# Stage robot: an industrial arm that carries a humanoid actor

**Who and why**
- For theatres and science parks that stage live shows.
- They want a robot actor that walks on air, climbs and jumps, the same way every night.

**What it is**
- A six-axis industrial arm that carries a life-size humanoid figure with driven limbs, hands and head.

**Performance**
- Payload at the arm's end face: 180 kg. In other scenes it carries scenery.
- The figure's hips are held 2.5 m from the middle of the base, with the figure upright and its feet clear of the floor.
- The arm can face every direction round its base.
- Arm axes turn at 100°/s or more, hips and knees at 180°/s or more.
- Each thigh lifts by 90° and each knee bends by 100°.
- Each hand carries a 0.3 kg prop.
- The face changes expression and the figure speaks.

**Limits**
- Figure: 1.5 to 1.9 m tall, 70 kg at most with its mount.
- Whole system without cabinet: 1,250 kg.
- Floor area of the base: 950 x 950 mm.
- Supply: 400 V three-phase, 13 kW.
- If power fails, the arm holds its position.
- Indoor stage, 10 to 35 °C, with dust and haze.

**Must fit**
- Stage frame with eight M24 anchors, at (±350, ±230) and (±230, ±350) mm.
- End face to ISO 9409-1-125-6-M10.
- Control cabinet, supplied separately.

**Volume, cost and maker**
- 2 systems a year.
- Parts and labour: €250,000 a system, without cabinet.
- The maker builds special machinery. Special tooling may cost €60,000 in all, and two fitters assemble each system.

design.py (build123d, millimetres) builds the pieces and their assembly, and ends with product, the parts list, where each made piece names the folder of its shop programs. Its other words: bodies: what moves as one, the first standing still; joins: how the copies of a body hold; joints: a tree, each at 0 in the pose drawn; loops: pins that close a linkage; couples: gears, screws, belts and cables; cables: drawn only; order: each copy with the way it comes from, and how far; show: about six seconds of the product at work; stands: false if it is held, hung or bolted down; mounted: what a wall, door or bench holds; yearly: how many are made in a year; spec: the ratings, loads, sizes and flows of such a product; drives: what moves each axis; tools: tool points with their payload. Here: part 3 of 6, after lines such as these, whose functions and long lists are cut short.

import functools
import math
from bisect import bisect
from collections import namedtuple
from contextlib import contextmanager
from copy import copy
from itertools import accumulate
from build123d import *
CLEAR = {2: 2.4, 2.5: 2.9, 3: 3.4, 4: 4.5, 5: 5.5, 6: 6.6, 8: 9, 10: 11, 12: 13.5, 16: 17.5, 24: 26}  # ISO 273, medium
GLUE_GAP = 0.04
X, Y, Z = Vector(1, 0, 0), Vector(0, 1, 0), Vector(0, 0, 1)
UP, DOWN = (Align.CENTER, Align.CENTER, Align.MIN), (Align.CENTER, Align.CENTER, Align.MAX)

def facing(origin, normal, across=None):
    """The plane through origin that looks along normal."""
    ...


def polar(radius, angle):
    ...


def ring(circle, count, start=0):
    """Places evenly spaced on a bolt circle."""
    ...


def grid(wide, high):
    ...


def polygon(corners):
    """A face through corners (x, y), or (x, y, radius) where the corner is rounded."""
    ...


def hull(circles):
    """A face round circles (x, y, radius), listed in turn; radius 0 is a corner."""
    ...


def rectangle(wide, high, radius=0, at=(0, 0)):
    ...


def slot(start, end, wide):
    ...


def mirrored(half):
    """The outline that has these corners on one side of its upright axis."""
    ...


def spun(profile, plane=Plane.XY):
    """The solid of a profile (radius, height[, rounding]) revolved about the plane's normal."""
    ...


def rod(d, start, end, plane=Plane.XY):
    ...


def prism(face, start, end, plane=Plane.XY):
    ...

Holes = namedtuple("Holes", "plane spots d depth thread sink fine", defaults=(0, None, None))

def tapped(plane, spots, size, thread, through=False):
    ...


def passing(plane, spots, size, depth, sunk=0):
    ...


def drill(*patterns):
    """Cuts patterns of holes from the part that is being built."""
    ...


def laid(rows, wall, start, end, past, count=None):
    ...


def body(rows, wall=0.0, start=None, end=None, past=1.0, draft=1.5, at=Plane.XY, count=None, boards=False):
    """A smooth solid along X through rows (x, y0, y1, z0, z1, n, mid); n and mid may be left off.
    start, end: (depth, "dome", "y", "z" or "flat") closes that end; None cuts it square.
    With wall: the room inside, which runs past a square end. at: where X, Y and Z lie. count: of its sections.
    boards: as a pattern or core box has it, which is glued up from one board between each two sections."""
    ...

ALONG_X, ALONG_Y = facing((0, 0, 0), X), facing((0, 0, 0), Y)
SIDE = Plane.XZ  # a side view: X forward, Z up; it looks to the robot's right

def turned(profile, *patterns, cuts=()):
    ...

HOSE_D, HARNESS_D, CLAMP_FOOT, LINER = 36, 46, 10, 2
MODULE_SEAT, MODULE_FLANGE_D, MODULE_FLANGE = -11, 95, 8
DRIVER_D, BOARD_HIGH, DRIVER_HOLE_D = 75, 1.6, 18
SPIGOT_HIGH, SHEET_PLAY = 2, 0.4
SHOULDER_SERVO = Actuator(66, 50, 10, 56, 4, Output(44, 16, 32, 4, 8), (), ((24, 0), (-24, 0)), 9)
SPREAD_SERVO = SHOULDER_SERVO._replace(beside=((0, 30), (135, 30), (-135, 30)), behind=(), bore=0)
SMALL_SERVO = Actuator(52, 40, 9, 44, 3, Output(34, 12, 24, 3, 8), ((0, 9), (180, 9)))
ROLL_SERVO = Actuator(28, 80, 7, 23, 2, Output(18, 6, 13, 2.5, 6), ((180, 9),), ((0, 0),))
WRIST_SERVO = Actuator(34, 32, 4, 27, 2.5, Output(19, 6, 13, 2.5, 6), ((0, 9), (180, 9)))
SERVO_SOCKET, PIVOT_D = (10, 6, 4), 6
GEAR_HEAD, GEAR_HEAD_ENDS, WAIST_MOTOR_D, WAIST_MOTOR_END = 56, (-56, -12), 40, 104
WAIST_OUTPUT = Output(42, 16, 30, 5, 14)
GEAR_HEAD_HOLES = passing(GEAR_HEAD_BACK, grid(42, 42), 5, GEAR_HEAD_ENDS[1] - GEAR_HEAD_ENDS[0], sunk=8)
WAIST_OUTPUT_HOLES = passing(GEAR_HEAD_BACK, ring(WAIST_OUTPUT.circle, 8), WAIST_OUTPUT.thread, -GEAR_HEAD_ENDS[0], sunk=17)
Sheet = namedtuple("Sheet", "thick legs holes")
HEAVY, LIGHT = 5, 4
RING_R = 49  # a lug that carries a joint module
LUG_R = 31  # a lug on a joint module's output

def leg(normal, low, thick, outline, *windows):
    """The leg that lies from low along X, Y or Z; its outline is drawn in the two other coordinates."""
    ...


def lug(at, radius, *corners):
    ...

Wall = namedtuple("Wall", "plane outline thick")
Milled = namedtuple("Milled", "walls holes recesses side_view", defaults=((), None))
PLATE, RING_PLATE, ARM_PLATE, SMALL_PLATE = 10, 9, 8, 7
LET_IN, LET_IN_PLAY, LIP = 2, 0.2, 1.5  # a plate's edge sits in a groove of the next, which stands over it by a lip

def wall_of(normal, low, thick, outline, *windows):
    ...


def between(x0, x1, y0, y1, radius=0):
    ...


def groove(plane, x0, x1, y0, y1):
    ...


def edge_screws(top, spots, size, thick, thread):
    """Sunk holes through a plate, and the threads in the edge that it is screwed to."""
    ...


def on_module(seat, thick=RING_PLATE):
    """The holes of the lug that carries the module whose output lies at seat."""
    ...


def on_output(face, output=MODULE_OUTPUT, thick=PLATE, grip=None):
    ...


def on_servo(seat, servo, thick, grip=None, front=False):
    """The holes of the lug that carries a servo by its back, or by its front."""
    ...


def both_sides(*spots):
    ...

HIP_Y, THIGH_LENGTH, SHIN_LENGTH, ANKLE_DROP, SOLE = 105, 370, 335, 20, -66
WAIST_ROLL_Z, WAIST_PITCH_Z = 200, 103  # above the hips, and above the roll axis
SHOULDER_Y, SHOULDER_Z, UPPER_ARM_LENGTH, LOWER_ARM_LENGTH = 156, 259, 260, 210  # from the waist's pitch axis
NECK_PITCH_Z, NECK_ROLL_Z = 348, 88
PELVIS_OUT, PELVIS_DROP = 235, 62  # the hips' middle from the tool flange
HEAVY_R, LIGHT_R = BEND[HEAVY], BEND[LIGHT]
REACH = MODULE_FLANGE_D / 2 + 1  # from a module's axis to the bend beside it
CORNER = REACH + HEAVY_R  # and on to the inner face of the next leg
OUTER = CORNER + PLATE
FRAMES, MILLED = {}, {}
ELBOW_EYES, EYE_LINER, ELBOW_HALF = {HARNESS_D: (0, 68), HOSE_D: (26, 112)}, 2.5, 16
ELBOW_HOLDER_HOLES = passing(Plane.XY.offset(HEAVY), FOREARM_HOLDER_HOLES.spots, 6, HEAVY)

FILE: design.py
FRAMES["Elbow holder"] = Sheet(HEAVY, [
    leg(X, -HEAVY, HEAVY, hull([(*at, d / 2 + EYE_LINER + HEAVY) for d, at in ELBOW_EYES.items()]) + between(-ELBOW_HALF, ELBOW_HALF, HEAVY + HEAVY_R, ELBOW_EYES[HARNESS_D][1])),
    leg(Z, 0, HEAVY, polygon([(HEAVY_R, -ELBOW_HALF), (47, -ELBOW_HALF, 8), (47, ELBOW_HALF, 8), (HEAVY_R, ELBOW_HALF)]))],
    [ELBOW_HOLDER_HOLES, *(Holes(ALONG_X, [at], d + 2 * EYE_LINER, HEAVY) for d, at in ELBOW_EYES.items())])

# ---------------------------------------------------------------- pelvis: back plate and deck, braced by two ribs
PELVIS_BACK, PELVIS_TOP, PELVIS_HALF, PELVIS_FRONT = MODULE_SEAT - OUTER, 120, 100, 56
DECK_FACE, PELVIS_REAR = Plane.XY.offset(PELVIS_TOP + RING_PLATE), facing((PELVIS_BACK, 0, 0), -X, -Y)
PELVIS_FACE, DECK_BACK, PELVIS_RIM = ALONG_X.offset(PELVIS_BACK + RING_PLATE), PELVIS_BACK + RING_PLATE - LET_IN, PELVIS_TOP + RING_PLATE + LIP
HIP_ROLL_SEATS = {side: facing((-OUTER, side * HIP_Y, 0), X, Z) for side in (1, -1)}
WAIST_YAW_SEAT = facing((0, 0, PELVIS_TOP - MODULE_SEAT), Z)
ADAPTER_BOLTS, ADAPTER_BORE, BELT_BOLTS = ring(82, 6), 56, [(38, side * 90) for side in (1, -1)]
LOOM_HOLE = (-8, 80, 20)  # for the loom to the waist
RIB_Y, RIB_LOW, RIB_FRONT, RIB_BACK_BOLTS, RIB_TOP_BOLTS = 57, 68, -8, (80, 94), (-40, -22)
PELVIS_ADAPTER_HOLES = passing(facing((PELVIS_BACK + RING_PLATE, 0, PELVIS_DROP), X), ADAPTER_BOLTS, 8, RING_PLATE)
PELVIS_BELT_HOLES = passing(DECK_FACE, BELT_BOLTS, 4, RING_PLATE, sunk=RING_PLATE - HEAVY)
DECK_SCREWS = edge_screws(PELVIS_REAR, both_sides(*((y, PELVIS_TOP + RING_PLATE / 2) for y in (20, 57, 88))), 5, RING_PLATE - LET_IN, 14)


def rib_screws(*places):
    """Into a rib at each y: through the back plate, and through the deck."""
    return (edge_screws(PELVIS_REAR, [(y, z) for y in places for z in RIB_BACK_BOLTS], 5, RING_PLATE - LET_IN, 14),
            edge_screws(DECK_FACE, [(x, y) for y in places for x in RIB_TOP_BOLTS], 5, RING_PLATE, 14))


RIB_SCREWS = [through for through, _ in rib_screws(RIB_Y, -RIB_Y)]
MILLED["Pelvis frame"] = Milled(
    [wall_of(X, PELVIS_BACK, RING_PLATE, hull([(HIP_Y, 0, RING_R), (PELVIS_HALF, PELVIS_RIM, 0), (-PELVIS_HALF, PELVIS_RIM, 0), (-HIP_Y, 0, RING_R)]), slot((0, -25), (0, -60), 60))],
    [*on_module(HIP_ROLL_SEATS[1]), *on_module(HIP_ROLL_SEATS[-1]), PELVIS_ADAPTER_HOLES, DECK_SCREWS[0], RIB_SCREWS[0]],
    [groove(PELVIS_FACE, -PELVIS_HALF - 12, PELVIS_HALF + 12, PELVIS_TOP, PELVIS_TOP + 16), *(groove(PELVIS_FACE, y - PLATE / 2, y + PLATE / 2, RIB_LOW - 4, PELVIS_TOP + 8) for y in (RIB_Y, -RIB_Y))])
MILLED["Pelvis deck"] = Milled(
    [wall_of(Z, PELVIS_TOP, RING_PLATE, polygon([(DECK_BACK, -PELVIS_HALF), (PELVIS_FRONT, -PELVIS_HALF, 14), (PELVIS_FRONT, PELVIS_HALF, 14), (DECK_BACK, PELVIS_HALF)]), slot((-25, -80), (10, -80), 22))],
    [*on_module(WAIST_YAW_SEAT), PELVIS_BELT_HOLES, Holes(DECK_FACE, [LOOM_HOLE[:2]], LOOM_HOLE[2], RING_PLATE), DECK_SCREWS[1], RIB_SCREWS[1]])
MILLED["Pelvis rib"] = Milled(
    [wall_of(Y, -PLATE / 2, PLATE, polygon([(DECK_BACK, RIB_LOW), (DECK_BACK + 22, RIB_LOW, 8), (RIB_FRONT, PELVIS_TOP - 20, 8), (RIB_FRONT, PELVIS_TOP), (DECK_BACK, PELVIS_TOP)]))],
    [thread for _, thread in rib_screws(0)])

# ---------------------------------------------------------------- waist: a turntable yoke carries the cage at both ends, and the cage the chest from both sides
CAGE_BACK, CAGE_FRONT, CAGE_HALF, CAGE_LOW, CAGE_TOP, UPRIGHT = -50, 57, 42, 44, 85, 20
WAIST_ROLL_SEAT, SPINE_FACE = facing((CAGE_BACK, 0, WAIST_ROLL_Z), -X, Z), facing((CAGE_BACK, 0, 0), -X)
YOKE_BACK, YOKE_FRONT, YOKE_LOW, POST_R = CAGE_BACK - MODULE_SEAT - RING_PLATE, CAGE_FRONT - 1, WAIST_YAW_SEAT.origin.Z, 14
WAIST_PIN, WAIST_BUSH_D = (10, 20), 14
WAIST_BUSH_HOLE, WAIST_PIN_HOLE = Holes(facing((YOKE_FRONT, 0, WAIST_ROLL_Z), X), [(0, 0)], WAIST_BUSH_D + GLUE_GAP, PLATE), Holes(ALONG_X.offset(CAGE_FRONT + PLATE), [(0, 0)], WAIST_PIN[0] - 0.03, PLATE)
MILLED["Waist yoke"] = Milled([
    wall_of(Z, YOKE_LOW, PLATE, polygon([(YOKE_BACK, -RING_R), (YOKE_FRONT, -RING_R, RING_R - POST_R), (YOKE_FRONT, RING_R, RING_R - POST_R), (YOKE_BACK, RING_R)])),
    wall_of(X, YOKE_BACK, RING_PLATE, lug((0, WAIST_ROLL_Z), RING_R, (-RING_R, YOKE_LOW), (RING_R, YOKE_LOW))),
    wall_of(X, YOKE_FRONT - PLATE, PLATE, lug((0, WAIST_ROLL_Z), POST_R, (-POST_R, YOKE_LOW), (POST_R, YOKE_LOW)))],
    [*on_output(WAIST_YAW_SEAT), *on_module(WAIST_ROLL_SEAT), WAIST_BUSH_HOLE])

CAGE_SIDE_Y, ROOT_HALF = CAGE_HALF - PLATE / 2, CAGE_HALF + GEAR_HEAD_ENDS[1]
WAIST_PITCH_SEATS = {side: facing((0, side * ROOT_HALF, WAIST_PITCH_Z), -Y * side, -Z) for side in (1, -1)}
CAGE_FACES = {"front": ALONG_X.offset(CAGE_FRONT + PLATE), "back": facing((CAGE_BACK - PLATE, 0, 0), -X, -Y)}


def cage_screws(end, *places):
    return edge_screws(CAGE_FACES[end], [(y, z) for y in places for z in (CAGE_LOW + 7, (CAGE_LOW + CAGE_TOP) / 2, CAGE_TOP - 7)], 5, PLATE - LET_IN, 14)


def cage_end(end, low, high, holes):
    """Two uprights on a cross bar that reaches so far below and above the roll axis."""
    inner = CAGE_HALF - UPRIGHT
    face = CAGE_FACES[end].offset(-PLATE)
    inside = facing(face.origin, -face.z_dir, -face.x_dir)
    outline = mirrored([(CAGE_HALF + LIP, -low, 14), (CAGE_HALF + LIP, CAGE_TOP), (inner, CAGE_TOP, 6.2), (inner, high, 6.2)])
    return Milled([Wall(face, outline, PLATE)], [*holes, cage_screws(end, CAGE_SIDE_Y, -CAGE_SIDE_Y)[0]],
                  [groove(inside, side * (CAGE_HALF - PLATE), side * (CAGE_HALF + 6), CAGE_LOW - 4, CAGE_TOP + 6) for side in (1, -1)])


MILLED["Cage front"], MILLED["Cage back"] = cage_end("front", 13, 13, [WAIST_PIN_HOLE]), cage_end("back", LUG_R, 98, on_output(SPINE_FACE))
CAGE_CROWN = (GEAR_HEAD / 2, WAIST_PITCH_Z + GEAR_HEAD / 2)
CAGE_SIDE_FACE = facing((0, PLATE / 2, WAIST_PITCH_Z), Y)
MILLED["Cage side"] = Milled(
    [wall_of(Y, -PLATE / 2, PLATE, polygon([(CAGE_BACK - LET_IN, CAGE_LOW), (CAGE_FRONT + LET_IN, CAGE_LOW), (CAGE_FRONT + LET_IN, CAGE_TOP), (CAGE_CROWN[0], CAGE_TOP, 9), (*CAGE_CROWN, 8),
                                            (-CAGE_CROWN[0], CAGE_CROWN[1], 8), (-CAGE_CROWN[0], CAGE_TOP, 9), (CAGE_BACK - LET_IN, CAGE_TOP)]), slot((-16, 61), (22, 61), 16))],
    [tapped(CAGE_SIDE_FACE, GEAR_HEAD_HOLES.spots, 5, PLATE, through=True), Holes(CAGE_SIDE_FACE, [(0, 0)], WAIST_OUTPUT.d + SHEET_PLAY, PLATE), *(cage_screws(end, 0)[1] for end in CAGE_FACES)])

# ---------------------------------------------------------------- chest: origin on the waist's pitch axis
CHEST_WALL, CHEST_SIDE, CHEST_TOP, ROOT_SPAN, LUG_HALF = -44, 95, 298, (22, 62), 30
CHEST_FACES = {side: facing((0, side * ROOT_HALF, 0), -Y * side, -Z) for side in (1, -1)}
CHEST_PLATE, CHEST_INSIDE, CHEST_LET_IN = facing((CHEST_WALL - PLATE, 0, 0), -X, -Y), ALONG_X.offset(CHEST_WALL), CHEST_WALL - LET_IN
SHOULDER_SEATS = {side: facing((0, side * (CHEST_SIDE + SHOULDER_SERVO.proud), SHOULDER_Z), Y * side, X * side) for side in (1, -1)}
NECK_YAW_SEAT = facing((0, 0, CHEST_TOP + SMALL_SERVO.proud), Z)
POWER_BOARD, POWER_BOARD_Z, POWER_BOLTS, SPACER_HIGH = (120, 60), 96, grid(110, 50), 10
COMPUTER, COMPUTER_Z, COMPUTER_BOLTS = (120, 80, 36), 174, grid(100, 60)
CHEST_BOARD_HOLES = tapped(facing((CHEST_WALL, 0, POWER_BOARD_Z), X), POWER_BOLTS, 3, PLATE, through=True)
CHEST_COMPUTER_HOLES = passing(facing((CHEST_WALL - PLATE, 0, COMPUTER_Z), -X), COMPUTER_BOLTS, 4, PLATE, sunk=PLATE - HEAVY)
CHEST_SHELL_HOLES = tapped(CHEST_PLATE, both_sides((30, 280), (42, 48)), 4, PLATE, through=True)
ROOT_SCREWS = edge_screws(CHEST_PLATE, both_sides((19, ROOT_SPAN[0] + 8), (19, ROOT_SPAN[1] - 8)), 6, PLATE - LET_IN, 14)
NECK_DECK_SCREWS = edge_screws(CHEST_PLATE, [(y, CHEST_TOP + ARM_PLATE / 2) for y in (-22, 0, 22)], 4, PLATE - LET_IN, 10)


def lug_screws(*places):
    return edge_screws(CHEST_PLATE, [(y, SHOULDER_Z + z) for y in places for z in (-24, 24)], 5, PLATE - LET_IN, 14)


LUG_Y, CHEST_HALF = CHEST_SIDE + RING_PLATE / 2, CHEST_SIDE + RING_PLATE + 2
MILLED["Chest frame"] = Milled(
    [wall_of(X, CHEST_WALL - PLATE, PLATE, mirrored([(42, ROOT_SPAN[0], 8), (64, 62, 10), (66, 190, 30), (CHEST_HALF, SHOULDER_Z - LUG_HALF - 2, 4), (CHEST_HALF, SHOULDER_Z + LUG_HALF + 1, 4), (36, CHEST_TOP + PLATE, 8)]),
             slot((-56, 248), (56, 248), 36), between(-34, 34, 140, 208, 14))],
    [CHEST_BOARD_HOLES, CHEST_COMPUTER_HOLES, CHEST_SHELL_HOLES, ROOT_SCREWS[0], NECK_DECK_SCREWS[0], lug_screws(LUG_Y, -LUG_Y)[0]],
    [groove(CHEST_INSIDE, -ROOT_HALF, ROOT_HALF, ROOT_SPAN[0] - 6, ROOT_SPAN[1] + 4), groove(CHEST_INSIDE, -LUG_HALF - 4, LUG_HALF + 4, CHEST_TOP, CHEST_TOP + 16),
     *(groove(CHEST_INSIDE, side * CHEST_SIDE, side * (CHEST_HALF + 6), SHOULDER_Z - 50, SHOULDER_Z + 42) for side in (1, -1))])
MILLED["Chest root"] = Milled(
    [wall_of(Y, -ROOT_HALF, 2 * ROOT_HALF, hull([(0, 0, 23), (CHEST_LET_IN + 20, ROOT_SPAN[1] - 8, 8), (CHEST_LET_IN, ROOT_SPAN[1], 0), (CHEST_LET_IN, ROOT_SPAN[0], 0)]))],
    [ROOT_SCREWS[1], *(holes for side in (1, -1) for face in [facing((0, side * ROOT_HALF, 0), Y * side)]
                       for holes in (Holes(face, [(0, 0)], WAIST_OUTPUT.pilot + SHEET_PLAY, SPIGOT_HIGH + 1), tapped(face, WAIST_OUTPUT_HOLES.spots, WAIST_OUTPUT.thread, WAIST_OUTPUT.deep)))])
MILLED["Shoulder lug"] = Milled(
    [wall_of(Y, -RING_PLATE / 2, RING_PLATE, lug((0, SHOULDER_Z), 35, (CHEST_LET_IN, SHOULDER_Z + LUG_HALF), (CHEST_LET_IN, SHOULDER_Z - LUG_HALF)))],
    [*on_servo(SHOULDER_SEATS[1].offset(-LUG_Y), SHOULDER_SERVO, RING_PLATE, HEAVY, front=True), lug_screws(0)[1]])
MILLED["Neck deck"] = Milled([wall_of(Z, CHEST_TOP, ARM_PLATE, lug((0, 0), 28, (CHEST_LET_IN, LUG_HALF), (CHEST_LET_IN, -LUG_HALF)))],
                             [*on_servo(NECK_YAW_SEAT, SMALL_SERVO, ARM_PLATE, HEAVY, front=True), NECK_DECK_SCREWS[1]])

# ---------------------------------------------------------------- legs: both take the same frames
HIP_ROLL_FACE, HIP_PITCH_SEAT, HIP_YAW_SEAT = facing((-OUTER, 0, 0), X), facing((0, 53, 0), Y), facing((0, 0, -OUTER), Z)
HIP_SIDE, HIP_OUT = HIP_PITCH_SEAT.origin.Y + MODULE_SEAT, HIP_PITCH_SEAT.origin.Y + PLATE
MILLED["Hip yoke"] = Milled([
    wall_of(X, -OUTER, PLATE, lug((0, 0), LUG_R, (HIP_SIDE + RING_PLATE, -LUG_R), (HIP_SIDE + RING_PLATE, LUG_R))),
    wall_of(Y, HIP_SIDE, RING_PLATE, lug((0, 0), RING_R, (-CORNER, LUG_R), (-CORNER, -LUG_R)) + between(-OUTER, -CORNER, -LUG_R, LUG_R))],
    [*on_output(HIP_ROLL_FACE), *on_module(HIP_PITCH_SEAT)])
MILLED["Hip bracket"] = Milled([
    wall_of(Z, -OUTER, PLATE, lug((0, 0), LUG_R, (LUG_R, HIP_OUT), (-LUG_R, HIP_OUT))),
    wall_of(Y, HIP_PITCH_SEAT.origin.Y, PLATE, lug((0, 0), LUG_R, (-LUG_R, -OUTER), (LUG_R, -OUTER)))],
    [*on_output(HIP_PITCH_SEAT), *on_output(HIP_YAW_SEAT)])

KNEE_Y, THIGH_BACK, THIGH_ROOT, THIGH_HALF = 36, -58, (-160, -225), 34
THIGH_TOP, KNEE_FACE, KNEE_SEAT = HIP_YAW_SEAT.origin.Z + MODULE_SEAT, facing((0, KNEE_Y, -THIGH_LENGTH), Y), facing((0, KNEE_Y, 0), Y)
LEG_BACK = facing((-CORNER - HEAVY, 0, 0), -X, -Y)
THIGH_SHELL_HOLES = tapped(facing((THIGH_BACK, 0, 0), -X, -Y), [(0, -110), (0, -185)], 4, ARM_PLATE, through=True)

THIGH_WEB = [(-THIGH_HALF, THIGH_TOP + RING_PLATE), (-THIGH_HALF, -150, 30), (-14, -200, 16), (KNEE_Y, -210, 11), (KNEE_Y, THIGH_ROOT[1]), (KNEE_Y + PLATE, THIGH_ROOT[1]), (KNEE_Y + PLATE, THIGH_ROOT[0]),
             (THIGH_HALF, -125, 20), (THIGH_HALF, THIGH_TOP + RING_PLATE)]
MILLED["Thigh frame"] = Milled([
    wall_of(X, THIGH_BACK, ARM_PLATE, polygon(THIGH_WEB)),
    wall_of(Z, THIGH_TOP, RING_PLATE, lug((0, 0), RING_R, (THIGH_BACK + ARM_PLATE, THIGH_HALF), (THIGH_BACK + ARM_PLATE, -THIGH_HALF)) + between(THIGH_BACK, THIGH_BACK + ARM_PLATE, -THIGH_HALF, THIGH_HALF)),
    wall_of(Y, KNEE_Y, PLATE, lug((0, -THIGH_LENGTH), LUG_R, (0, THIGH_ROOT[0] - 24, 24), (THIGH_BACK, THIGH_ROOT[0]), (THIGH_BACK, THIGH_ROOT[1])), hull([(-12, -205, 18), (-4, -310, 12)]))],
    [*on_module(HIP_YAW_SEAT), *on_output(KNEE_FACE), THIGH_SHELL_HOLES])

SHIN_SIDE, SHIN_BEND, SHIN_WAIST = KNEE_Y + MODULE_SEAT, (-104, -150), (0, -285, 18)
ANKLE_Y = SHIN_SIDE - SMALL_SERVO.length - SMALL_SERVO.proud
ANKLE_SEAT, ANKLE_FACE = facing((0, ANKLE_Y, -SHIN_LENGTH), -Y, Z), facing((0, ANKLE_Y, 0), -Y)
SHIN_SHELL_HOLES = tapped(LEG_BACK, [(0, SHIN_BEND[1] + 24), (0, SHIN_BEND[1] + 8)], 4, HEAVY, through=True)
FRAMES["Shin frame"] = Sheet(HEAVY, [
    leg(Y, SHIN_SIDE, HEAVY, hull([(0, 0, RING_R), (-REACH, SHIN_BEND[0], 0), (-REACH, SHIN_BEND[1], 0), SHIN_WAIST]) + hull([SHIN_WAIST, (0, -SHIN_LENGTH, 28)]), hull([(0, -85, 24), (-2, -225, 11)])),
    leg(X, -CORNER - HEAVY, HEAVY, polygon([(SHIN_SIDE - HEAVY_R, SHIN_BEND[1]), (SHIN_SIDE - HEAVY_R, SHIN_BEND[0]), (-14, SHIN_BEND[0], 6), (-14, SHIN_BEND[1], 6)]))],
    [*on_module(KNEE_SEAT, HEAVY), *on_servo(ANKLE_SEAT, SMALL_SERVO, HEAVY), SHIN_SHELL_HOLES])

ANKLE_FRONT, ANKLE_HALF, FOOT_PLATE = 34, 26, (-44, 24)
FOOT_SEAT = facing((ANKLE_FRONT + LIGHT + SMALL_SERVO.length + SMALL_SERVO.proud, 0, -ANKLE_DROP), X)
ANKLE_SPAN = (-ANKLE_DROP - ANKLE_HALF, ANKLE_HALF - ANKLE_DROP)
FRAMES["Ankle bracket"] = Sheet(LIGHT, [
    leg(Y, ANKLE_Y - LIGHT, LIGHT, lug((0, 0), 18, (ANKLE_FRONT - LIGHT_R, ANKLE_SPAN[0]), (ANKLE_FRONT - LIGHT_R, ANKLE_SPAN[1]))),
    leg(X, ANKLE_FRONT, LIGHT, polygon([(ANKLE_Y + LIGHT_R, ANKLE_SPAN[0]), (ANKLE_HALF, ANKLE_SPAN[0], 18), (ANKLE_HALF, ANKLE_SPAN[1], 18), (ANKLE_Y + LIGHT_R, ANKLE_SPAN[1])]))],
    [*on_output(ANKLE_FACE, SMALL_SERVO.output, LIGHT), *on_servo(FOOT_SEAT, SMALL_SERVO, LIGHT)])

FOOT_UNDER = facing((0, 0, SOLE + 6), -Z)
HEEL_HOLES = tapped(FOOT_UNDER, [(-28, 0), (10, 0)], 3, LIGHT, through=True)
FOREFOOT_HOLES = tapped(FOOT_UNDER, [(64, 11), (64, -11)], 3, LIGHT, through=True)
FOOT_BEND = (FOOT_SEAT.origin.X - LIGHT_R, FOOT_UNDER.origin.Z + LIGHT + LIGHT_R)
FRAMES["Foot plate"] = Sheet(LIGHT, [
    leg(Z, FOOT_UNDER.origin.Z, LIGHT, lug((FOOT_PLATE[0] + FOOT_PLATE[1], 0), FOOT_PLATE[1] - 4, (FOOT_BEND[0], -FOOT_PLATE[1]), (FOOT_BEND[0], FOOT_PLATE[1]))),
    leg(X, FOOT_SEAT.origin.X, LIGHT, lug((0, -ANKLE_DROP), 18, (-FOOT_PLATE[1], FOOT_BEND[1]), (FOOT_PLATE[1], FOOT_BEND[1])))],
    [*on_output(FOOT_SEAT, SMALL_SERVO.output, LIGHT), HEEL_HOLES, FOREFOOT_HOLES])

# ---------------------------------------------------------------- arms: both take the same frames
SHOULDER_IN, SPREAD_SEAT, TWIST_SEAT = SHOULDER_SEATS[1].origin.Y - SHOULDER_Y, facing((30, 0, 0), X, -Y), facing((0, 0, -178), -Z)
SHOULDER_FACE, SHOULDER_BACK, SHOULDER_HALF = facing((0, SHOULDER_IN, 0), Y), SPREAD_SEAT.origin.X - SPREAD_SERVO.proud - SPREAD_SERVO.length - ARM_PLATE, 23
MILLED["Shoulder bracket"] = Milled([
    wall_of(Y, SHOULDER_IN, ARM_PLATE, lug((0, 0), SHOULDER_HALF, (SHOULDER_BACK, SHOULDER_HALF), (SHOULDER_BACK, -SHOULDER_HALF))),
    wall_of(X, SHOULDER_BACK, ARM_PLATE, lug((0, 0), 34, (SHOULDER_IN + ARM_PLATE, SHOULDER_HALF), (SHOULDER_IN + ARM_PLATE, -SHOULDER_HALF)) + between(SHOULDER_IN, SHOULDER_IN + ARM_PLATE, -SHOULDER_HALF, SHOULDER_HALF))],
    [*on_output(SHOULDER_FACE, SHOULDER_SERVO.output, ARM_PLATE, LIGHT), *on_servo(SPREAD_SEAT, SPREAD_SERVO, ARM_PLATE, LIGHT)])

ARM_SHELF, ARM_FRONT, ARM_HALF, SHELF_R = TWIST_SEAT.origin.Z + SHOULDER_SERVO.proud + SHOULDER_SERVO.length, SPREAD_SEAT.origin.X + ARM_PLATE, 22, 25
ARM_SHELL_HOLES = tapped(facing((-SHOULDER_SERVO.d / 2 - 1, 0, 0), -X, -Y), both_sides((10, ARM_SHELF + PLATE / 2)), 4, 7)
SHELF_EDGE = [(ARM_FRONT, ARM_HALF), (SPREAD_SEAT.origin.X, ARM_HALF), (21, SHELF_R, 6), (-22, SHELF_R, 6), (ARM_SHELL_HOLES.plane.origin.X, 16, 4)]
MILLED["Upper arm frame"] = Milled([
    wall_of(X, SPREAD_SEAT.origin.X, ARM_PLATE, lug((0, 0), ARM_HALF, (-ARM_HALF, ARM_SHELF), (ARM_HALF, ARM_SHELF)), slot((0, -42), (0, -84), 18)),
    wall_of(Z, ARM_SHELF, PLATE, polygon(SHELF_EDGE + [(x, -y, *rest) for x, y, *rest in SHELF_EDGE[::-1]]))],
    [*on_output(SPREAD_SEAT, SPREAD_SERVO.output, ARM_PLATE, LIGHT), *on_servo(TWIST_SEAT, SHOULDER_SERVO, PLATE), Holes(Plane.XY.offset(ARM_SHELF + PLATE), SHOULDER_SERVO.behind, 11, PLATE), ARM_SHELL_HOLES])

ARM_SIDE, TWIST_HALF, TWIST_PLATE = 20, 16, 6
ELBOW_Y = ARM_SIDE - SMALL_SERVO.length - SMALL_SERVO.proud
ELBOW_SEAT, ELBOW_FACE, TWIST_TOP = facing((0, ELBOW_Y, -UPPER_ARM_LENGTH), -Y, Z), facing((0, ELBOW_Y, 0), -Y), TWIST_SEAT.origin.Z
MILLED["Twist bracket"] = Milled([
    wall_of(Y, ARM_SIDE, SMALL_PLATE, lug((0, -UPPER_ARM_LENGTH), 27, (TWIST_HALF, TWIST_TOP - 36), (-TWIST_HALF, TWIST_TOP - 36)) + between(-TWIST_HALF, TWIST_HALF, TWIST_TOP - 36, TWIST_TOP)),
    wall_of(Z, TWIST_TOP - TWIST_PLATE, TWIST_PLATE, lug((0, 0), 21, (TWIST_HALF, ARM_SIDE), (-TWIST_HALF, ARM_SIDE)) + between(-TWIST_HALF, TWIST_HALF, ARM_SIDE, ARM_SIDE + SMALL_PLATE))],
    [*on_output(TWIST_SEAT, SHOULDER_SERVO.output, TWIST_PLATE), *on_servo(ELBOW_SEAT, SMALL_SERVO, SMALL_PLATE, LIGHT)])

# The lower arm: two pierced rails fork round the elbow and close in on the slim motor that rolls the wrist.
WRIST_RISE, FORK_HALF, RAIL_HALF, RAIL, CROSS_WALL, RAIL_CORNER = 28, SMALL_PLATE - ELBOW_Y, 21, 3.5, (-78, -72), 3.2
ROLL_SEAT = facing((0, 0, WRIST_RISE - LOWER_ARM_LENGTH), -Z)
RAIL_END = ROLL_SEAT.origin.Z + ROLL_SERVO.proud - LIGHT
RAIL_HOLES = [(-34, 13), (-56, 12), (-96, 11), (-118, 11), (-140, 11), (-160, 11)]  # place and diameter
ELBOW_PIVOT_HOLE, ELBOW_PIVOT_LONG = Holes(facing((0, FORK_HALF, 0), Y), [(0, 0)], PIVOT_D - 0.03, SMALL_PLATE), 18
CROSS_WALL_HOLE = Holes(Plane.XY.offset(CROSS_WALL[1]), [(0, 0)], 12, CROSS_WALL[1] - CROSS_WALL[0])
FORK_GAP = [(ELBOW_Y, 20), (ELBOW_Y, -20, 20), (RAIL - RAIL_HALF, CROSS_WALL[1], 6), (RAIL_HALF - RAIL, CROSS_WALL[1], 6), (1 - ELBOW_Y, -30, 20), (1 - ELBOW_Y, 20)]
MILLED["Lower arm frame"] = Milled(
    [wall_of(X, -17, 34, mirrored([(RAIL_HALF, RAIL_END, 4), (RAIL_HALF, -84, 60), (FORK_HALF, -28, 30), (FORK_HALF, 17)]), polygon(FORK_GAP), between(RAIL - RAIL_HALF, RAIL_HALF - RAIL, RAIL_END + LIGHT, CROSS_WALL[0], RAIL_CORNER))],
    [*on_output(ELBOW_FACE, SMALL_SERVO.output, SMALL_PLATE, LIGHT), ELBOW_PIVOT_HOLE, CROSS_WALL_HOLE, *on_servo(ROLL_SEAT, ROLL_SERVO, LIGHT, front=True),
     *(Holes(facing((0, side * FORK_HALF, z), Y * side), [(0, 0)], d, FORK_HALF - 14) for z, d in RAIL_HOLES for side in (1, -1))],
    side_view=lug((0, 0), 17, (-13, RAIL_END), (13, RAIL_END)))

WRIST_Y = (WRIST_SERVO.length + WRIST_SERVO.proud) / 2
ROLL_FACE, FLEX_SEAT = facing((0, 0, WRIST_RISE), -Z), facing((0, -WRIST_Y, 0), -Y)
WRIST_BEND = (WRIST_Y - LIGHT_R, WRIST_RISE - LIGHT - LIGHT_R)
WRIST_SERVO_BOLTS = ring(WRIST_SERVO.circle, 4, 45)
FRAMES["Wrist bracket"] = Sheet(LIGHT, [
    leg(Y, WRIST_Y, LIGHT, lug((0, 0), 17, (13, WRIST_BEND[1]), (-13, WRIST_BEND[1]))),
    leg(Z, WRIST_RISE - LIGHT, LIGHT, lug((0, -3), 13, (13, WRIST_BEND[0]), (-13, WRIST_BEND[0])))],
    [*on_output(ROLL_FACE, ROLL_SERVO.output, LIGHT), tapped(facing((0, WRIST_Y, 0), -Y), WRIST_SERVO_BOLTS, 2.5, LIGHT, through=True), on_servo(FLEX_SEAT, WRIST_SERVO, LIGHT)[1]])

# ---------------------------------------------------------------- neck and head
RAIL_Y, NECK_FLOOR = 32, NECK_YAW_SEAT.origin.Z - NECK_PITCH_Z
NECK_YAW_FACE, NOD_SEAT = facing((0, 0, NECK_FLOOR), Z), facing((0, -RAIL_Y, 0), -Y)
NECK_SIDE, NECK_BEND = SMALL_SERVO.length + SMALL_SERVO.proud - RAIL_Y, NECK_FLOOR + LIGHT + LIGHT_R
FRAMES["Neck bracket"] = Sheet(LIGHT, [
    leg(Z, NECK_FLOOR, LIGHT, lug((0, -6), 17, (-18, NECK_SIDE - LIGHT_R), (18, NECK_SIDE - LIGHT_R))),
    leg(Y, NECK_SIDE, LIGHT, lug((0, 0), 27, (-18, NECK_BEND), (18, NECK_BEND)))],
    [*on_output(NECK_YAW_FACE, SMALL_SERVO.output, LIGHT), *on_servo(NOD_SEAT, SMALL_SERVO, LIGHT)])

TILT_FACE, TILT_SEAT = facing((23, 0, 0), X), facing((23, 0, NECK_ROLL_Z), X, Z)
NECK_BACK, NECK_SPAN, NECK_HALF = TILT_FACE.origin.X - SMALL_SERVO.proud - SMALL_SERVO.length - SMALL_PLATE, 22, RAIL_Y + ARM_PLATE
NECK_PIVOT_HOLE, NECK_PIVOT_LONG = Holes(facing((0, NECK_HALF, 0), Y), [(0, 0)], PIVOT_D - 0.03, ARM_PLATE), 30
NECK_ROOT = (NECK_ROLL_Z - NECK_SPAN - 10, NECK_ROLL_Z + NECK_SPAN)
MILLED["Neck yoke"] = Milled([
    wall_of(X, NECK_BACK, SMALL_PLATE, mirrored([(RAIL_Y, NECK_ROLL_Z - NECK_SPAN, 9), (RAIL_Y, NECK_ROOT[0]), (NECK_HALF, NECK_ROOT[0]), (NECK_HALF, NECK_ROOT[1])])),
    *(wall_of(Y, low, ARM_PLATE, lug((0, 0), 18, (0, NECK_ROOT[1] - 14, 14), (NECK_BACK, NECK_ROOT[1]), (NECK_BACK, NECK_ROOT[0])), slot((-3, 36), (-8, 84), 18)) for low in (RAIL_Y, -NECK_HALF))],
    [*on_output(NOD_SEAT, SMALL_SERVO.output, ARM_PLATE, LIGHT), *on_servo(TILT_SEAT, SMALL_SERVO, SMALL_PLATE, LIGHT), NECK_PIVOT_HOLE])

SHELF_Z, SHELF_BACK, SHELF_HALF = 46, -74, 28
PROJECTOR, PROJECTOR_AT, PROJECTOR_BOLTS = (62, 54, 30), facing((-32, 0, SHELF_Z + LIGHT), Z), grid(44, 36)
SHELF_HOLES = passing(facing((PROJECTOR_AT.origin.X, 0, SHELF_Z), -Z), PROJECTOR_BOLTS, 3, LIGHT)
SKULL_HOLES = tapped(facing((SHELF_BACK - LIGHT, 0, 0), -X, -Y), [(side * 12, SHELF_Z + 26) for side in (1, -1)], 4, LIGHT, through=True)
FRAMES["Head frame"] = Sheet(LIGHT, [
    leg(Z, SHELF_Z, LIGHT, polygon([(SHELF_BACK + LIGHT_R, -20), (-50, -SHELF_HALF, 10), (TILT_FACE.origin.X - LIGHT_R, -SHELF_HALF), (TILT_FACE.origin.X - LIGHT_R, SHELF_HALF), (-50, SHELF_HALF, 10), (SHELF_BACK + LIGHT_R, 20)])),
    leg(X, TILT_FACE.origin.X, LIGHT, lug((0, 0), 17, (SHELF_HALF, SHELF_Z - LIGHT_R), (-SHELF_HALF, SHELF_Z - LIGHT_R))),
    leg(X, SHELF_BACK - LIGHT, LIGHT, polygon([(-20, SHELF_Z + LIGHT + LIGHT_R), (20, SHELF_Z + LIGHT + LIGHT_R), (20, SHELF_Z + 34, 6), (-20, SHELF_Z + 34, 6)]))],
    [*on_output(TILT_FACE, SMALL_SERVO.output, LIGHT), SHELF_HOLES, SKULL_HOLES])

# ================================================================ the figure's shells, printed in nylon
WALL, SEAM = 2.5, 0.2
STANDING = Plane(origin=(0, 0, 0), x_dir=Z, z_dir=X)
POST_D, POST_SCREW, POST_PILOT, POST_GRIP, POST_FLOOR = 9, (2.9, 13), 2.3, 11, 4
PAD_D, PAD_FLOOR = 14, 4
FAR = 400


def upright(rows, wall=0, **ends):
    """A body along Z that is alike left and right, from rows (z, half width, back, front, fullness)."""
    return body([(z, -half, half, back, front, full) for z, half, back, front, full in rows], wall, draft=0, at=STANDING, **ends)


def sideways(outline):
    """What a side view's outline covers, right through."""
    return prism(outline, -FAR, FAR, SIDE)


def forward(outline, start=0, end=FAR):
    return prism(outline, start, end, ALONG_X)


def beyond(plane):
    return prism(rectangle(4 * FAR, 4 * FAR), 0, FAR, plane)


def at_spots(holes, d, start, end):
    return [holes.plane.location * Pos(x, y) * rod(d, start, end) for x, y in holes.spots]


def screwed_on(holes, floor=PAD_FLOOR, deep=100):
    """The sunk holes by which a shell is screwed to the frame that has these tapped holes."""
    return passing(holes.plane.offset(floor + deep), holes.spots, holes.d, floor + deep, sunk=deep)


def post_holes(plane, spots, deep=100):
    """Tapping screws across a parting: sunk from the side at which the plane looks, and their pilots on the other."""
    return (Holes(plane.offset(POST_FLOOR + deep), spots, CLEAR[3], POST_FLOOR + deep, 0, (6.5, deep)), Holes(plane, spots, POST_PILOT, POST_GRIP))


def shell(skin, room, solid=(), cuts=(), holes=()):
    """The wall between skin and room, with solid places left standing inside it."""
    with BuildPart() as part:
        add(skin)
        add(room.cut(*solid) if solid else room, mode=Mode.SUBTRACT)
        for cut in cuts:
            add(cut, mode=Mode.SUBTRACT)
        if holes:
            drill(*holes)
    return part.part


def half_shell(skin, room, parting, posts, pads, front, solid=(), cuts=(), holes=()):
    """The front or the back of a clamshell. The back is screwed to the frame by pads, the front to the back by posts."""
    sunk, pilots = post_holes(parting, posts)
    if front:
        return shell(skin, room, [*at_spots(pilots, POST_D, -FAR, 5), *solid], [beyond(parting), *cuts], [pilots, *holes])
    other = beyond(facing(parting.origin, -parting.z_dir))
    return shell(skin, room, [*at_spots(pilots, POST_D + 1, -5, FAR), *at_spots(pads, PAD_D, 0, FAR), *solid], [other, *cuts], [sunk, screwed_on(pads), *holes])


# ---------------------------------------------------------------- thigh and shin
LIMB_PARTING = facing((-8, 0, 0), -X, -Y)
THIGH_ROWS = [(-342, 52, -54, 52, (2.7, 3)), (-295, 57, -63, 58, (2.6, 3.2)), (-215, 65, -71, 68, (2.3, 3.5)), (-125, 75, -73, 81, (2.2, 2.9)), (-55, 78, -74, 83, (2.2, 2.6)), (10, 74, -74, 74, (2.4, 2.6))]
THIGH_POSTS, THIGH_MOUTH = both_sides((60, -165), (52, -250)), [(-100, -88), (22, -60, 60), (68, -10, 30), (100, -10), (100, 30), (-100, 30)]
GROIN = [(-30, 30), (-56, -44, 60), (-100, -100), (-100, 30)]  # the scoop on the left thigh's inner side, seen from the front
KNEE_ROOM, KNEE_FOLD = 63, 31  # the thigh's shell keeps this far from the knee, and this angle behind it
SHIN_ROWS = [(-305, 37, -41, 39, 2.6), (-210, 44, -57, 44, 2.6), (-125, 53, -73, 52, 2.6), (-30, 54, -66, 59, 3.2), (60, 53, -60, 60, 3.4)]
SHIN_POSTS, KNEE_OPEN, INSTEP = both_sides((42, -110), (14, -268)), 33, [(0, -310), (60, -284), (60, -310)]


def make_thigh_shell(side, front):
    groin = forward(polygon([(side * y, *rest) for y, *rest in GROIN]), -45)
    fold = polar(200, 90 + KNEE_FOLD)
    knee = [rod(2 * KNEE_ROOM, -FAR, FAR, facing((0, 0, -THIGH_LENGTH), Y)), sideways(polygon([(0, -THIGH_LENGTH), (fold[0], fold[1] - THIGH_LENGTH), (fold[0], -THIGH_LENGTH)]))]
    return half_shell(upright(THIGH_ROWS), upright(THIGH_ROWS, WALL), LIMB_PARTING, THIGH_POSTS, THIGH_SHELL_HOLES, front, cuts=[sideways(polygon(THIGH_MOUTH)), groin, *knee])


def make_shin_shell(front):
    ends = dict(end=(60, "y"))
    fold = sideways(polygon([(-2, -10), (-2, 80), (-120, 80), (-120, -150), (-88, -150)]))  # the back of the knee
    sweep = prism(polygon([(22, -10), (42, 80), (-20, 80), (-20, -56)]), -FAR, 2 - KNEE_Y, SIDE)  # where the thigh's frame swings
    return half_shell(upright(SHIN_ROWS, **ends), upright(SHIN_ROWS, WALL, **ends), LIMB_PARTING, SHIN_POSTS, SHIN_SHELL_HOLES, front, cuts=[rod(2 * KNEE_OPEN, -FAR, FAR, ALONG_Y), fold, sweep, sideways(polygon(INSTEP))])


# ---------------------------------------------------------------- foot
HEEL_ROWS, HEEL_FRONT = [(SOLE, 36, -54, 75, 2.8), (-36, 41, -54, 80, 2.8), (2, 47, -47, 80, 3.2)], [(34, SOLE - 5), (26, 12), (120, 12), (120, SOLE - 5)]
FOREFOOT_ROWS = [(50, -40, 40, SOLE, 12, (2.4, 6), -52), (80, -41, 41, SOLE, 10, (2.4, 6), -52), (112, -42, 42, SOLE, -8, (2.4, 6), -52), (132, -40, 40, SOLE, -21, (2.4, 5), -53), (176, -37, 37, SOLE, -29, (2.4, 4), -54)]
TOE_SEAM = 124


def sole_holes(holes):
    return screwed_on(holes, 2.8, 6)


def make_heel():
    ends = dict(start=(12, "flat"))
    return shell(upright(HEEL_ROWS, **ends), upright(HEEL_ROWS, WALL, **ends), at_spots(HEEL_HOLES, PAD_D, 0, 20), [sideways(polygon(HEEL_FRONT))], [sole_holes(HEEL_HOLES)])


def make_forefoot():
    ends = dict(end=(30, "dome"), draft=0)
    groove = sideways(slot((TOE_SEAM, -40), (TOE_SEAM, 10), 1.5))
    return shell(body(FOREFOOT_ROWS, **ends), body(FOREFOOT_ROWS, WALL, **ends), at_spots(FOREFOOT_HOLES, PAD_D, 0, 20), [groove], [sole_holes(FOREFOOT_HOLES)])


# ---------------------------------------------------------------- upper arm
UPPER_ARM_ROWS = [(-230, 37, -34, 34, 2.5), (-175, 38, -40, 41, 2.4), (-110, 40, -45, 48, 2.8), (-35, 41, -49, 48, (2.7, 4.2)), (41, 41, -50, 48, (2.7, 4.6))]
ARM_ENDS, ARM_PARTING, ARM_POSTS = dict(end=(41, "cap"), count=36), facing((0, 0, 0), -X, -Y), both_sides((31, -56), (31, -98))
ARM_HEM = [(-60, -204), (0, -236, 50), (60, -190), (60, -250), (-60, -250)]  # a round tongue beside the elbow
# Where the shoulder's bracket, its round lug and the lead pass as the arm is raised: outline, from and to along X
ARM_SLOTS = [([(-60, -26), (22, -26), (30, 60), (-60, 60)], SHOULDER_BACK - 1.5, 0), ([(0, -26), (22, -26), (36, 4), (36, 60), (0, 60)], SHOULDER_BACK - 1.5, SHOULDER_BACK + ARM_PLATE + 1.5),
             ([(-60, -6), (4, -6), (10, 60), (-60, 60)], 0, 3)]


def make_arm_shell(side, front):
    slots = [forward(polygon([(side * y, z) for y, z in outline]), *span) for outline, *span in ARM_SLOTS]
    return half_shell(upright(UPPER_ARM_ROWS, **ARM_ENDS), upright(UPPER_ARM_ROWS, WALL, **ARM_ENDS), ARM_PARTING, ARM_POSTS, ARM_SHELL_HOLES, front, cuts=[*slots, sideways(polygon(ARM_HEM))])


# ---------------------------------------------------------------- belt round the hips
BELT_ROWS = [(-34, 80, -60, 70, 2.6), (40, 142, -80, 84, 2.8), (85, 163, -90, 86, 3), (146, 138, -90, 70, 3)]
BELT_BAND = [(0, -30, 24), (48, 40, 100), (92, 82, 40), (190, 74), (190, 128), (92, 142, 30), (0, 34, 10)]  # its left half, seen from the front
BELT_BACK, BELT_SLOT, BELT_ARM = -48, ((-70, 95), (62, 100), 16), (16, 16)
BELT_HOLES = Holes(Plane.XY.offset(PELVIS_TOP), BELT_BOLTS, 3.1, 13)


def make_belt_shell():
    band = polygon(BELT_BAND + [(-y, *rest) for y, *rest in BELT_BAND[-2:0:-1]])
    arms = [prism(rectangle(120, BELT_ARM[0], at=(x + 52, y)), PELVIS_TOP - BELT_ARM[1], PELVIS_TOP) for x, y in BELT_BOLTS]
    skin = upright(BELT_ROWS) & forward(band, BELT_BACK)
    return shell(skin, upright(BELT_ROWS, WALL + 1), arms, [sideways(slot(*BELT_SLOT))], [BELT_HOLES])


# ---------------------------------------------------------------- chest, with its panel and dome
CHEST_ROWS = [(-20, 92, -78, 89, (3, 4.5)), (70, 100, -80, 96, (3.1, 5)), (190, 111, -82, 104, (3.2, 5)), (324, 114, -80, 96, (2.7, 5.4))]
CHEST_ENDS, CHEST_PARTING, CHEST_POSTS = dict(end=(38, "flat"), count=44), facing((-6, 0, 0), -X, -Y), both_sides((86, 40), (99, 165))
NECK_HOLE, SHOULDER_HOLE_D, CHEST_HEM = [(0, 0, 48), (30, 0, 42)], 94, [(80, -22), (-100, 34), (-100, -22)]
PANEL_Z, PANEL_FLOOR, PANEL = 190, 72, [(-80, -42, 16), (80, -42, 16), (80, 42, 38), (-80, 42, 38)]
PANEL_PLANE, PANEL_POSTS, SPEAKER, SPEAKER_Z = facing((PANEL_FLOOR, 0, PANEL_Z), -X, -Y), both_sides((52, 0)), (50, 16), 12
HORN_D = 34
ARCH = [(0, 30, 110), (69, 4, 4), (69, 52, 12), (0, 112, 46)]  # its left half: an open window over a band that bows upward
HEM_BOW, NECKLINE = [(90, -30), (0, 10, 110)], [(38, 289, 24), (42, 340)]
DOME_CENTRE, DOME_R, DOME_RIM, DOME_LOW = (38, 0, 50), 53, 52, 14
DOME_PLANE, DOME_POSTS = facing((DOME_RIM + POST_FLOOR, 0, 0), -X, -Y), both_sides((16, 116))


def panel_outline(less=0):
    return Pos(0, PANEL_Z) * polygon([(y - less * y / abs(y), z - less * z / abs(z), r - less) for y, z, r in PANEL])


@functools.cache
def chest_body(wall):
    return upright(CHEST_ROWS, wall, **CHEST_ENDS)


def make_chest_shell(front):
    cuts = [prism(hull(NECK_HOLE), CHEST_TOP - 24, FAR), rod(SHOULDER_HOLE_D, -FAR, FAR, facing((0, 0, SHOULDER_Z), Y)), sideways(polygon(CHEST_HEM))]
    if not front:
        vents = [forward(slot((-40, z), (40, z), 5), -FAR, 0) for z in range(150, 211, 15)]
        return half_shell(chest_body(0), chest_body(WALL), CHEST_PARTING, CHEST_POSTS, CHEST_SHELL_HOLES, False, cuts=cuts + vents)
    pilots = post_holes(DOME_PLANE, DOME_POSTS)[1]
    solid = [forward(panel_outline(-WALL), PANEL_FLOOR - POST_FLOOR), *at_spots(pilots, POST_D + 1, -FAR, 0)]
    cuts += [forward(panel_outline(), PANEL_FLOOR), *(forward(mirrored(half), 30) for half in (ARCH, HEM_BOW, NECKLINE)), rod(12, -5, 10, facing((PANEL_FLOOR - 4, 0, PANEL_Z - 24), X))]
    holes = [Holes(PANEL_PLANE.offset(POST_FLOOR), PANEL_POSTS, CLEAR[3], POST_FLOOR), pilots]
    return half_shell(chest_body(0), chest_body(WALL), CHEST_PARTING, CHEST_POSTS, CHEST_SHELL_HOLES, True, solid, cuts, holes)


def make_chest_panel():
    axis, pilots = facing((PANEL_FLOOR, 0, PANEL_Z + SPEAKER_Z), X), post_holes(PANEL_PLANE, PANEL_POSTS)[1]
    room = chest_body(WALL) & forward(panel_outline(WALL), PANEL_FLOOR - 1)
    horn = spun([(0, -1), (SPEAKER[0] / 2 + 0.3, -1), (SPEAKER[0] / 2 + 0.3, SPEAKER[1]), (HORN_D / 2, SPEAKER[1]), (HORN_D / 2 + 9, 40), (0, 40)], axis)
    return shell(chest_body(0) & forward(panel_outline(0.4), PANEL_FLOOR), room, [*at_spots(pilots, POST_D, -FAR, 5), rod(SPEAKER[0] + 6, SPEAKER[1] - 5, 60, axis)], [horn], [pilots])


def make_belly_dome():
    skin, room = (Solid.make_sphere(r, facing(DOME_CENTRE, Z, -X)) for r in (DOME_R, DOME_R - WALL))
    with BuildPart() as dome:
        add(skin & forward(between(-FAR, FAR, DOME_LOW, FAR), DOME_RIM))
        add(forward(mirrored([(24, DOME_CENTRE[2] + 30), (24, DOME_POSTS[0][1] + 8, 7)]), DOME_RIM, DOME_RIM + POST_FLOOR))
        add(room, mode=Mode.SUBTRACT)
        drill(Holes(DOME_PLANE.offset(POST_FLOOR), DOME_POSTS, CLEAR[3], POST_FLOOR))
    return dome.part


def make_speaker():
    d, deep = SPEAKER
    return turned([(0, 0), (11, 0), (11, 7), (d / 2 - 3, deep - 2), (d / 2, deep - 2), (d / 2, deep), (d / 2 - 4, deep), (7, deep - 6), (4, deep - 3), (0, deep - 2)])


# ---------------------------------------------------------------- head: origin on the neck's roll axis
SKULL_ROWS, SKULL_ENDS = [(-8, 76, -74, 90, 2.4), (30, 79, -90, 95, 2.4), (72, 79, -98, 96, 2.4), (160, 78, -96, 94, 2.3)], dict(end=(72, "dome"))
HAIRLINE = [(34, 30), (34, 100, 30), (110, 160)]  # the seam between skull and face, which lie flush
SKULL_OPEN = [(HAIRLINE[0][0], -30), *HAIRLINE[1:], (140, 160), (140, -30)]
NAPE = [(-18, -30), (-18, -8), (-110, 34), (-110, -30)]
FACE_ROWS, FACE_ENDS = [(-50, 72, -36, 96, 2.2), *SKULL_ROWS[2:]], dict(start=(84, "dome"), **SKULL_ENDS)

FACE_BACK = [(50, -70), (46, -24, 20), (HAIRLINE[0][0] + 2 * SEAM, -6, 20), *((x + 2 * SEAM, *rest) for x, *rest in HAIRLINE[1:]), (110, 180), (-120, 180), (-120, -70)]
# Swellings and hollows of the face, each on both sides if it is off the middle: y, z, half width, reach down, reach up, rise
FEATURES = {"brow": (31, 72, 24, 6, 12, 4), "eye hollow": (32, 56, 19, 13, 10, -12), "eyeball": (33, 55, 11, 5, 5, 6.5), "bridge": (0, 39, 8, 16, 24, 7), "tip of the nose": (0, 21, 10, 6, 15, 13),
            "nostril": (13, 18, 6, 5, 7, 5), "cheek": (42, 25, 18, 18, 14, 2), "upper lip": (0, -2, 20, 3.5, 8, 7), "mouth": (0, -7, 25, 3, 3, -3), "lower lip": (0, -12, 16, 5, 3.5, 5.5), "chin": (0, -36, 24, 12, 20, 24)}
TEMPLES = {side: facing((22, side * 71, 62), Y * side) for side in (1, -1)}
TEMPLE_TAB = [(16, 58), (16, 71), (44, 71), (58, 62), (58, 58)]  # seen from above


def make_skull():
    sunk = [post_holes(plane, [(0, 0)], 20)[0] for plane in TEMPLES.values()]
    solid = [*at_spots(SKULL_HOLES, PAD_D, 0, 60), *(rod(PAD_D, 0, 30, plane) for plane in TEMPLES.values())]
    vents = [forward(slot((-half, z), (half, z), 5), -FAR, 0) for half, z in ((36, 96), (32, 108), (26, 120))]  # for the projector's air
    return shell(upright(SKULL_ROWS, **SKULL_ENDS), upright(SKULL_ROWS, WALL, **SKULL_ENDS), solid, [sideways(polygon(SKULL_OPEN)), sideways(polygon(NAPE)), *vents], [screwed_on(SKULL_HOLES), *sunk])


def relief(y, z):
    """How far the features stand out from the plain head."""
    return sum(rise * math.exp(-((y - middle) / half) ** 2 - ((z - high) / (up if z > high else down)) ** 2) for off, high, half, down, up, rise in FEATURES.values() for middle in {off, -off})


def face_body(wall=0):
    """The front half of the head, lofted through level sections that carry the features."""
    sections = []
    for z, _, half, _, front, (full, _), mid in laid([(z, -half, half, *rest) for z, half, *rest in FACE_ROWS], wall, FACE_ENDS["start"], FACE_ENDS["end"], 0, 90):
        points = []
        for k in range(-20, 21):
            ahead, aside = polar(1, 90 * (0.55 * k / 20 + 0.45 * (k / 20) ** 3))
            out = (abs(ahead) ** full + abs(aside) ** full) ** (-1 / full)
            points.append(Vector(mid + (front - mid + relief(half * out * aside, z)) * out * ahead, half * out * aside, z))
        sections.append(Wire([Edge.make_spline(points, parameters=list(range(41))), Edge.make_line(points[-1], points[0])]))
    return Solid.make_loft(sections)


def make_face():
    with BuildPart() as face:
        add(face_body())
        add(sideways(polygon(FACE_BACK)), mode=Mode.SUBTRACT)
        add(face_body(WALL), mode=Mode.SUBTRACT)
        add([prism(polygon([(x, side * y) for x, y in TEMPLE_TAB]), plane.origin.Z - 5, plane.origin.Z + 5) for side, plane in TEMPLES.items()])
        drill(*(post_holes(plane, [(0, 0)])[1] for plane in TEMPLES.values()))
    return face.part


PROJECTOR_HOLES = tapped(facing((0, 0, 0), -Z), PROJECTOR_BOLTS, 3, 7)
COMPUTER_HOLES = tapped(facing((0, 0, 0), -Z), COMPUTER_BOLTS, 4, 8)


def make_projector():
    with BuildPart() as projector:
        Box(*PROJECTOR, align=UP)
        fillet(projector.edges().filter_by(Axis.Z), 4)
        add(spun([(0, -2), (11, -2), (11, 12), (9, 12), (6, 15), (0, 16)], facing((PROJECTOR[0] / 2, 0, PROJECTOR[2] / 2), X)))
        drill(PROJECTOR_HOLES)
    return projector.part


def make_computer():
    with BuildPart() as computer:
        Box(*COMPUTER, align=UP)
        with Locations((0, 0, COMPUTER[2])):
            with GridLocations(10, 0, 11, 1):
                Box(5, COMPUTER[1], 8, align=DOWN, mode=Mode.SUBTRACT)
        drill(COMPUTER_HOLES)
    return computer.part


POWER_BOARD_HOLES = Holes(Plane.XY.offset(BOARD_HIGH), POWER_BOLTS, 3.2, BOARD_HIGH)


def make_power_board():
    with BuildPart() as board:
        with BuildSketch():
            RectangleRounded(*POWER_BOARD, 3)
        extrude(amount=BOARD_HIGH)
        drill(POWER_BOARD_HOLES)
    return board.part


# ================================================================ hand and fingers
# A finger: origin on the knuckle's axis, Y; it points along -Z and curls toward +X. A crossed link bends the tip as the knuckle turns.
KNUCKLE_Z, FINGER_PITCH, FINGER_FAN, THUMB_AT, THUMB_TURN = -96, 20, 5, (57, -58), 55
BONE, BONE_R, FINGER_SIDES, LAP = 38, 5, (-6, 7.6), (0.7, 1)
MIDDLE_BONE, TIP_BONE, TIP_R, TIP_BEND, TIP_SIDE = 24, 18, 4.2, 20, 3.7  # the last joint is set at a fixed bend
ANCHOR, HORN = (-8.8, 0), (6.5, -2)  # the link's pins: on the palm, and on the middle bone from its joint
LINK_Y, LINK_THICK, LINK_WIDE, FINGER_PIN = -6.15, 1.5, 5, 2
LINK_SPAN = math.dist(ANCHOR, (HORN[0], HORN[1] - BONE))
GEARBOX, GEARBOX_SIDES, MICRO_LONG, MICRO_SHAFT, MICRO_FLAT = 6, (-6, 4), 36, 3, 1  # N20: half its section, and its length behind the shaft
PALM_BACK, PALM_FACE, PALM_COVER, PALM_TOP = -12.5, GEARBOX, 3, -22
PALM_OUTLINE = [(-23, PALM_TOP, 3), (20, PALM_TOP, 3), (20, -45, 3), (-28, -45, 3)]  # the heel of the hand, from which four bones fan out to the knuckles
PALM_BONE, STRAP_Z, STRAP_HALF, STRAP_WIDE = 58, -77, 37, 9
PALM_POSTS, STRAP_POSTS = [(-15, -33), (12, -40)], [(-20.4, STRAP_Z), (16.4, STRAP_Z)]
WIRE_WAY = [(-6, -50), (-6, -20), (6, -20), (6, -28), (24, -28), (24, -35), (6, -35), (6, -50)]
THUMB_BALL = [(0, 7), (10, 7), (20, 22, 22), (17, 50, 15), (0, 54)]  # turned about the thumb's servo
THUMB_RELIEFS = [(PALM_OUTLINE[1][0] + 0.3, 0, PALM_FACE), (33, 0, 1 - GEARBOX), (26, -47, 30), (33, -57, 30)]  # where it meets the palm and the forefinger: y, z and x


def knuckles(side):
    """Where the four fingers and the thumb lie in the left hand (1) or the right (-1)."""
    return [*(Pos(0, (k - 1.5) * FINGER_PITCH - 1, KNUCKLE_Z) * Rot((k - 1.5) * FINGER_FAN, 0, 0) for k in range(4)), Pos(0, side * THUMB_AT[0], THUMB_AT[1]) * Rot(side * THUMB_TURN, 0, 0)]


def across(outline, start, end):
    """A side view's outline, from start to end along Y."""
    return prism(outline, -end, -start, SIDE)


def pin_hole(at, d, start, end):
    return rod(d, start, end, facing((at[0], 0, at[1]), Y))
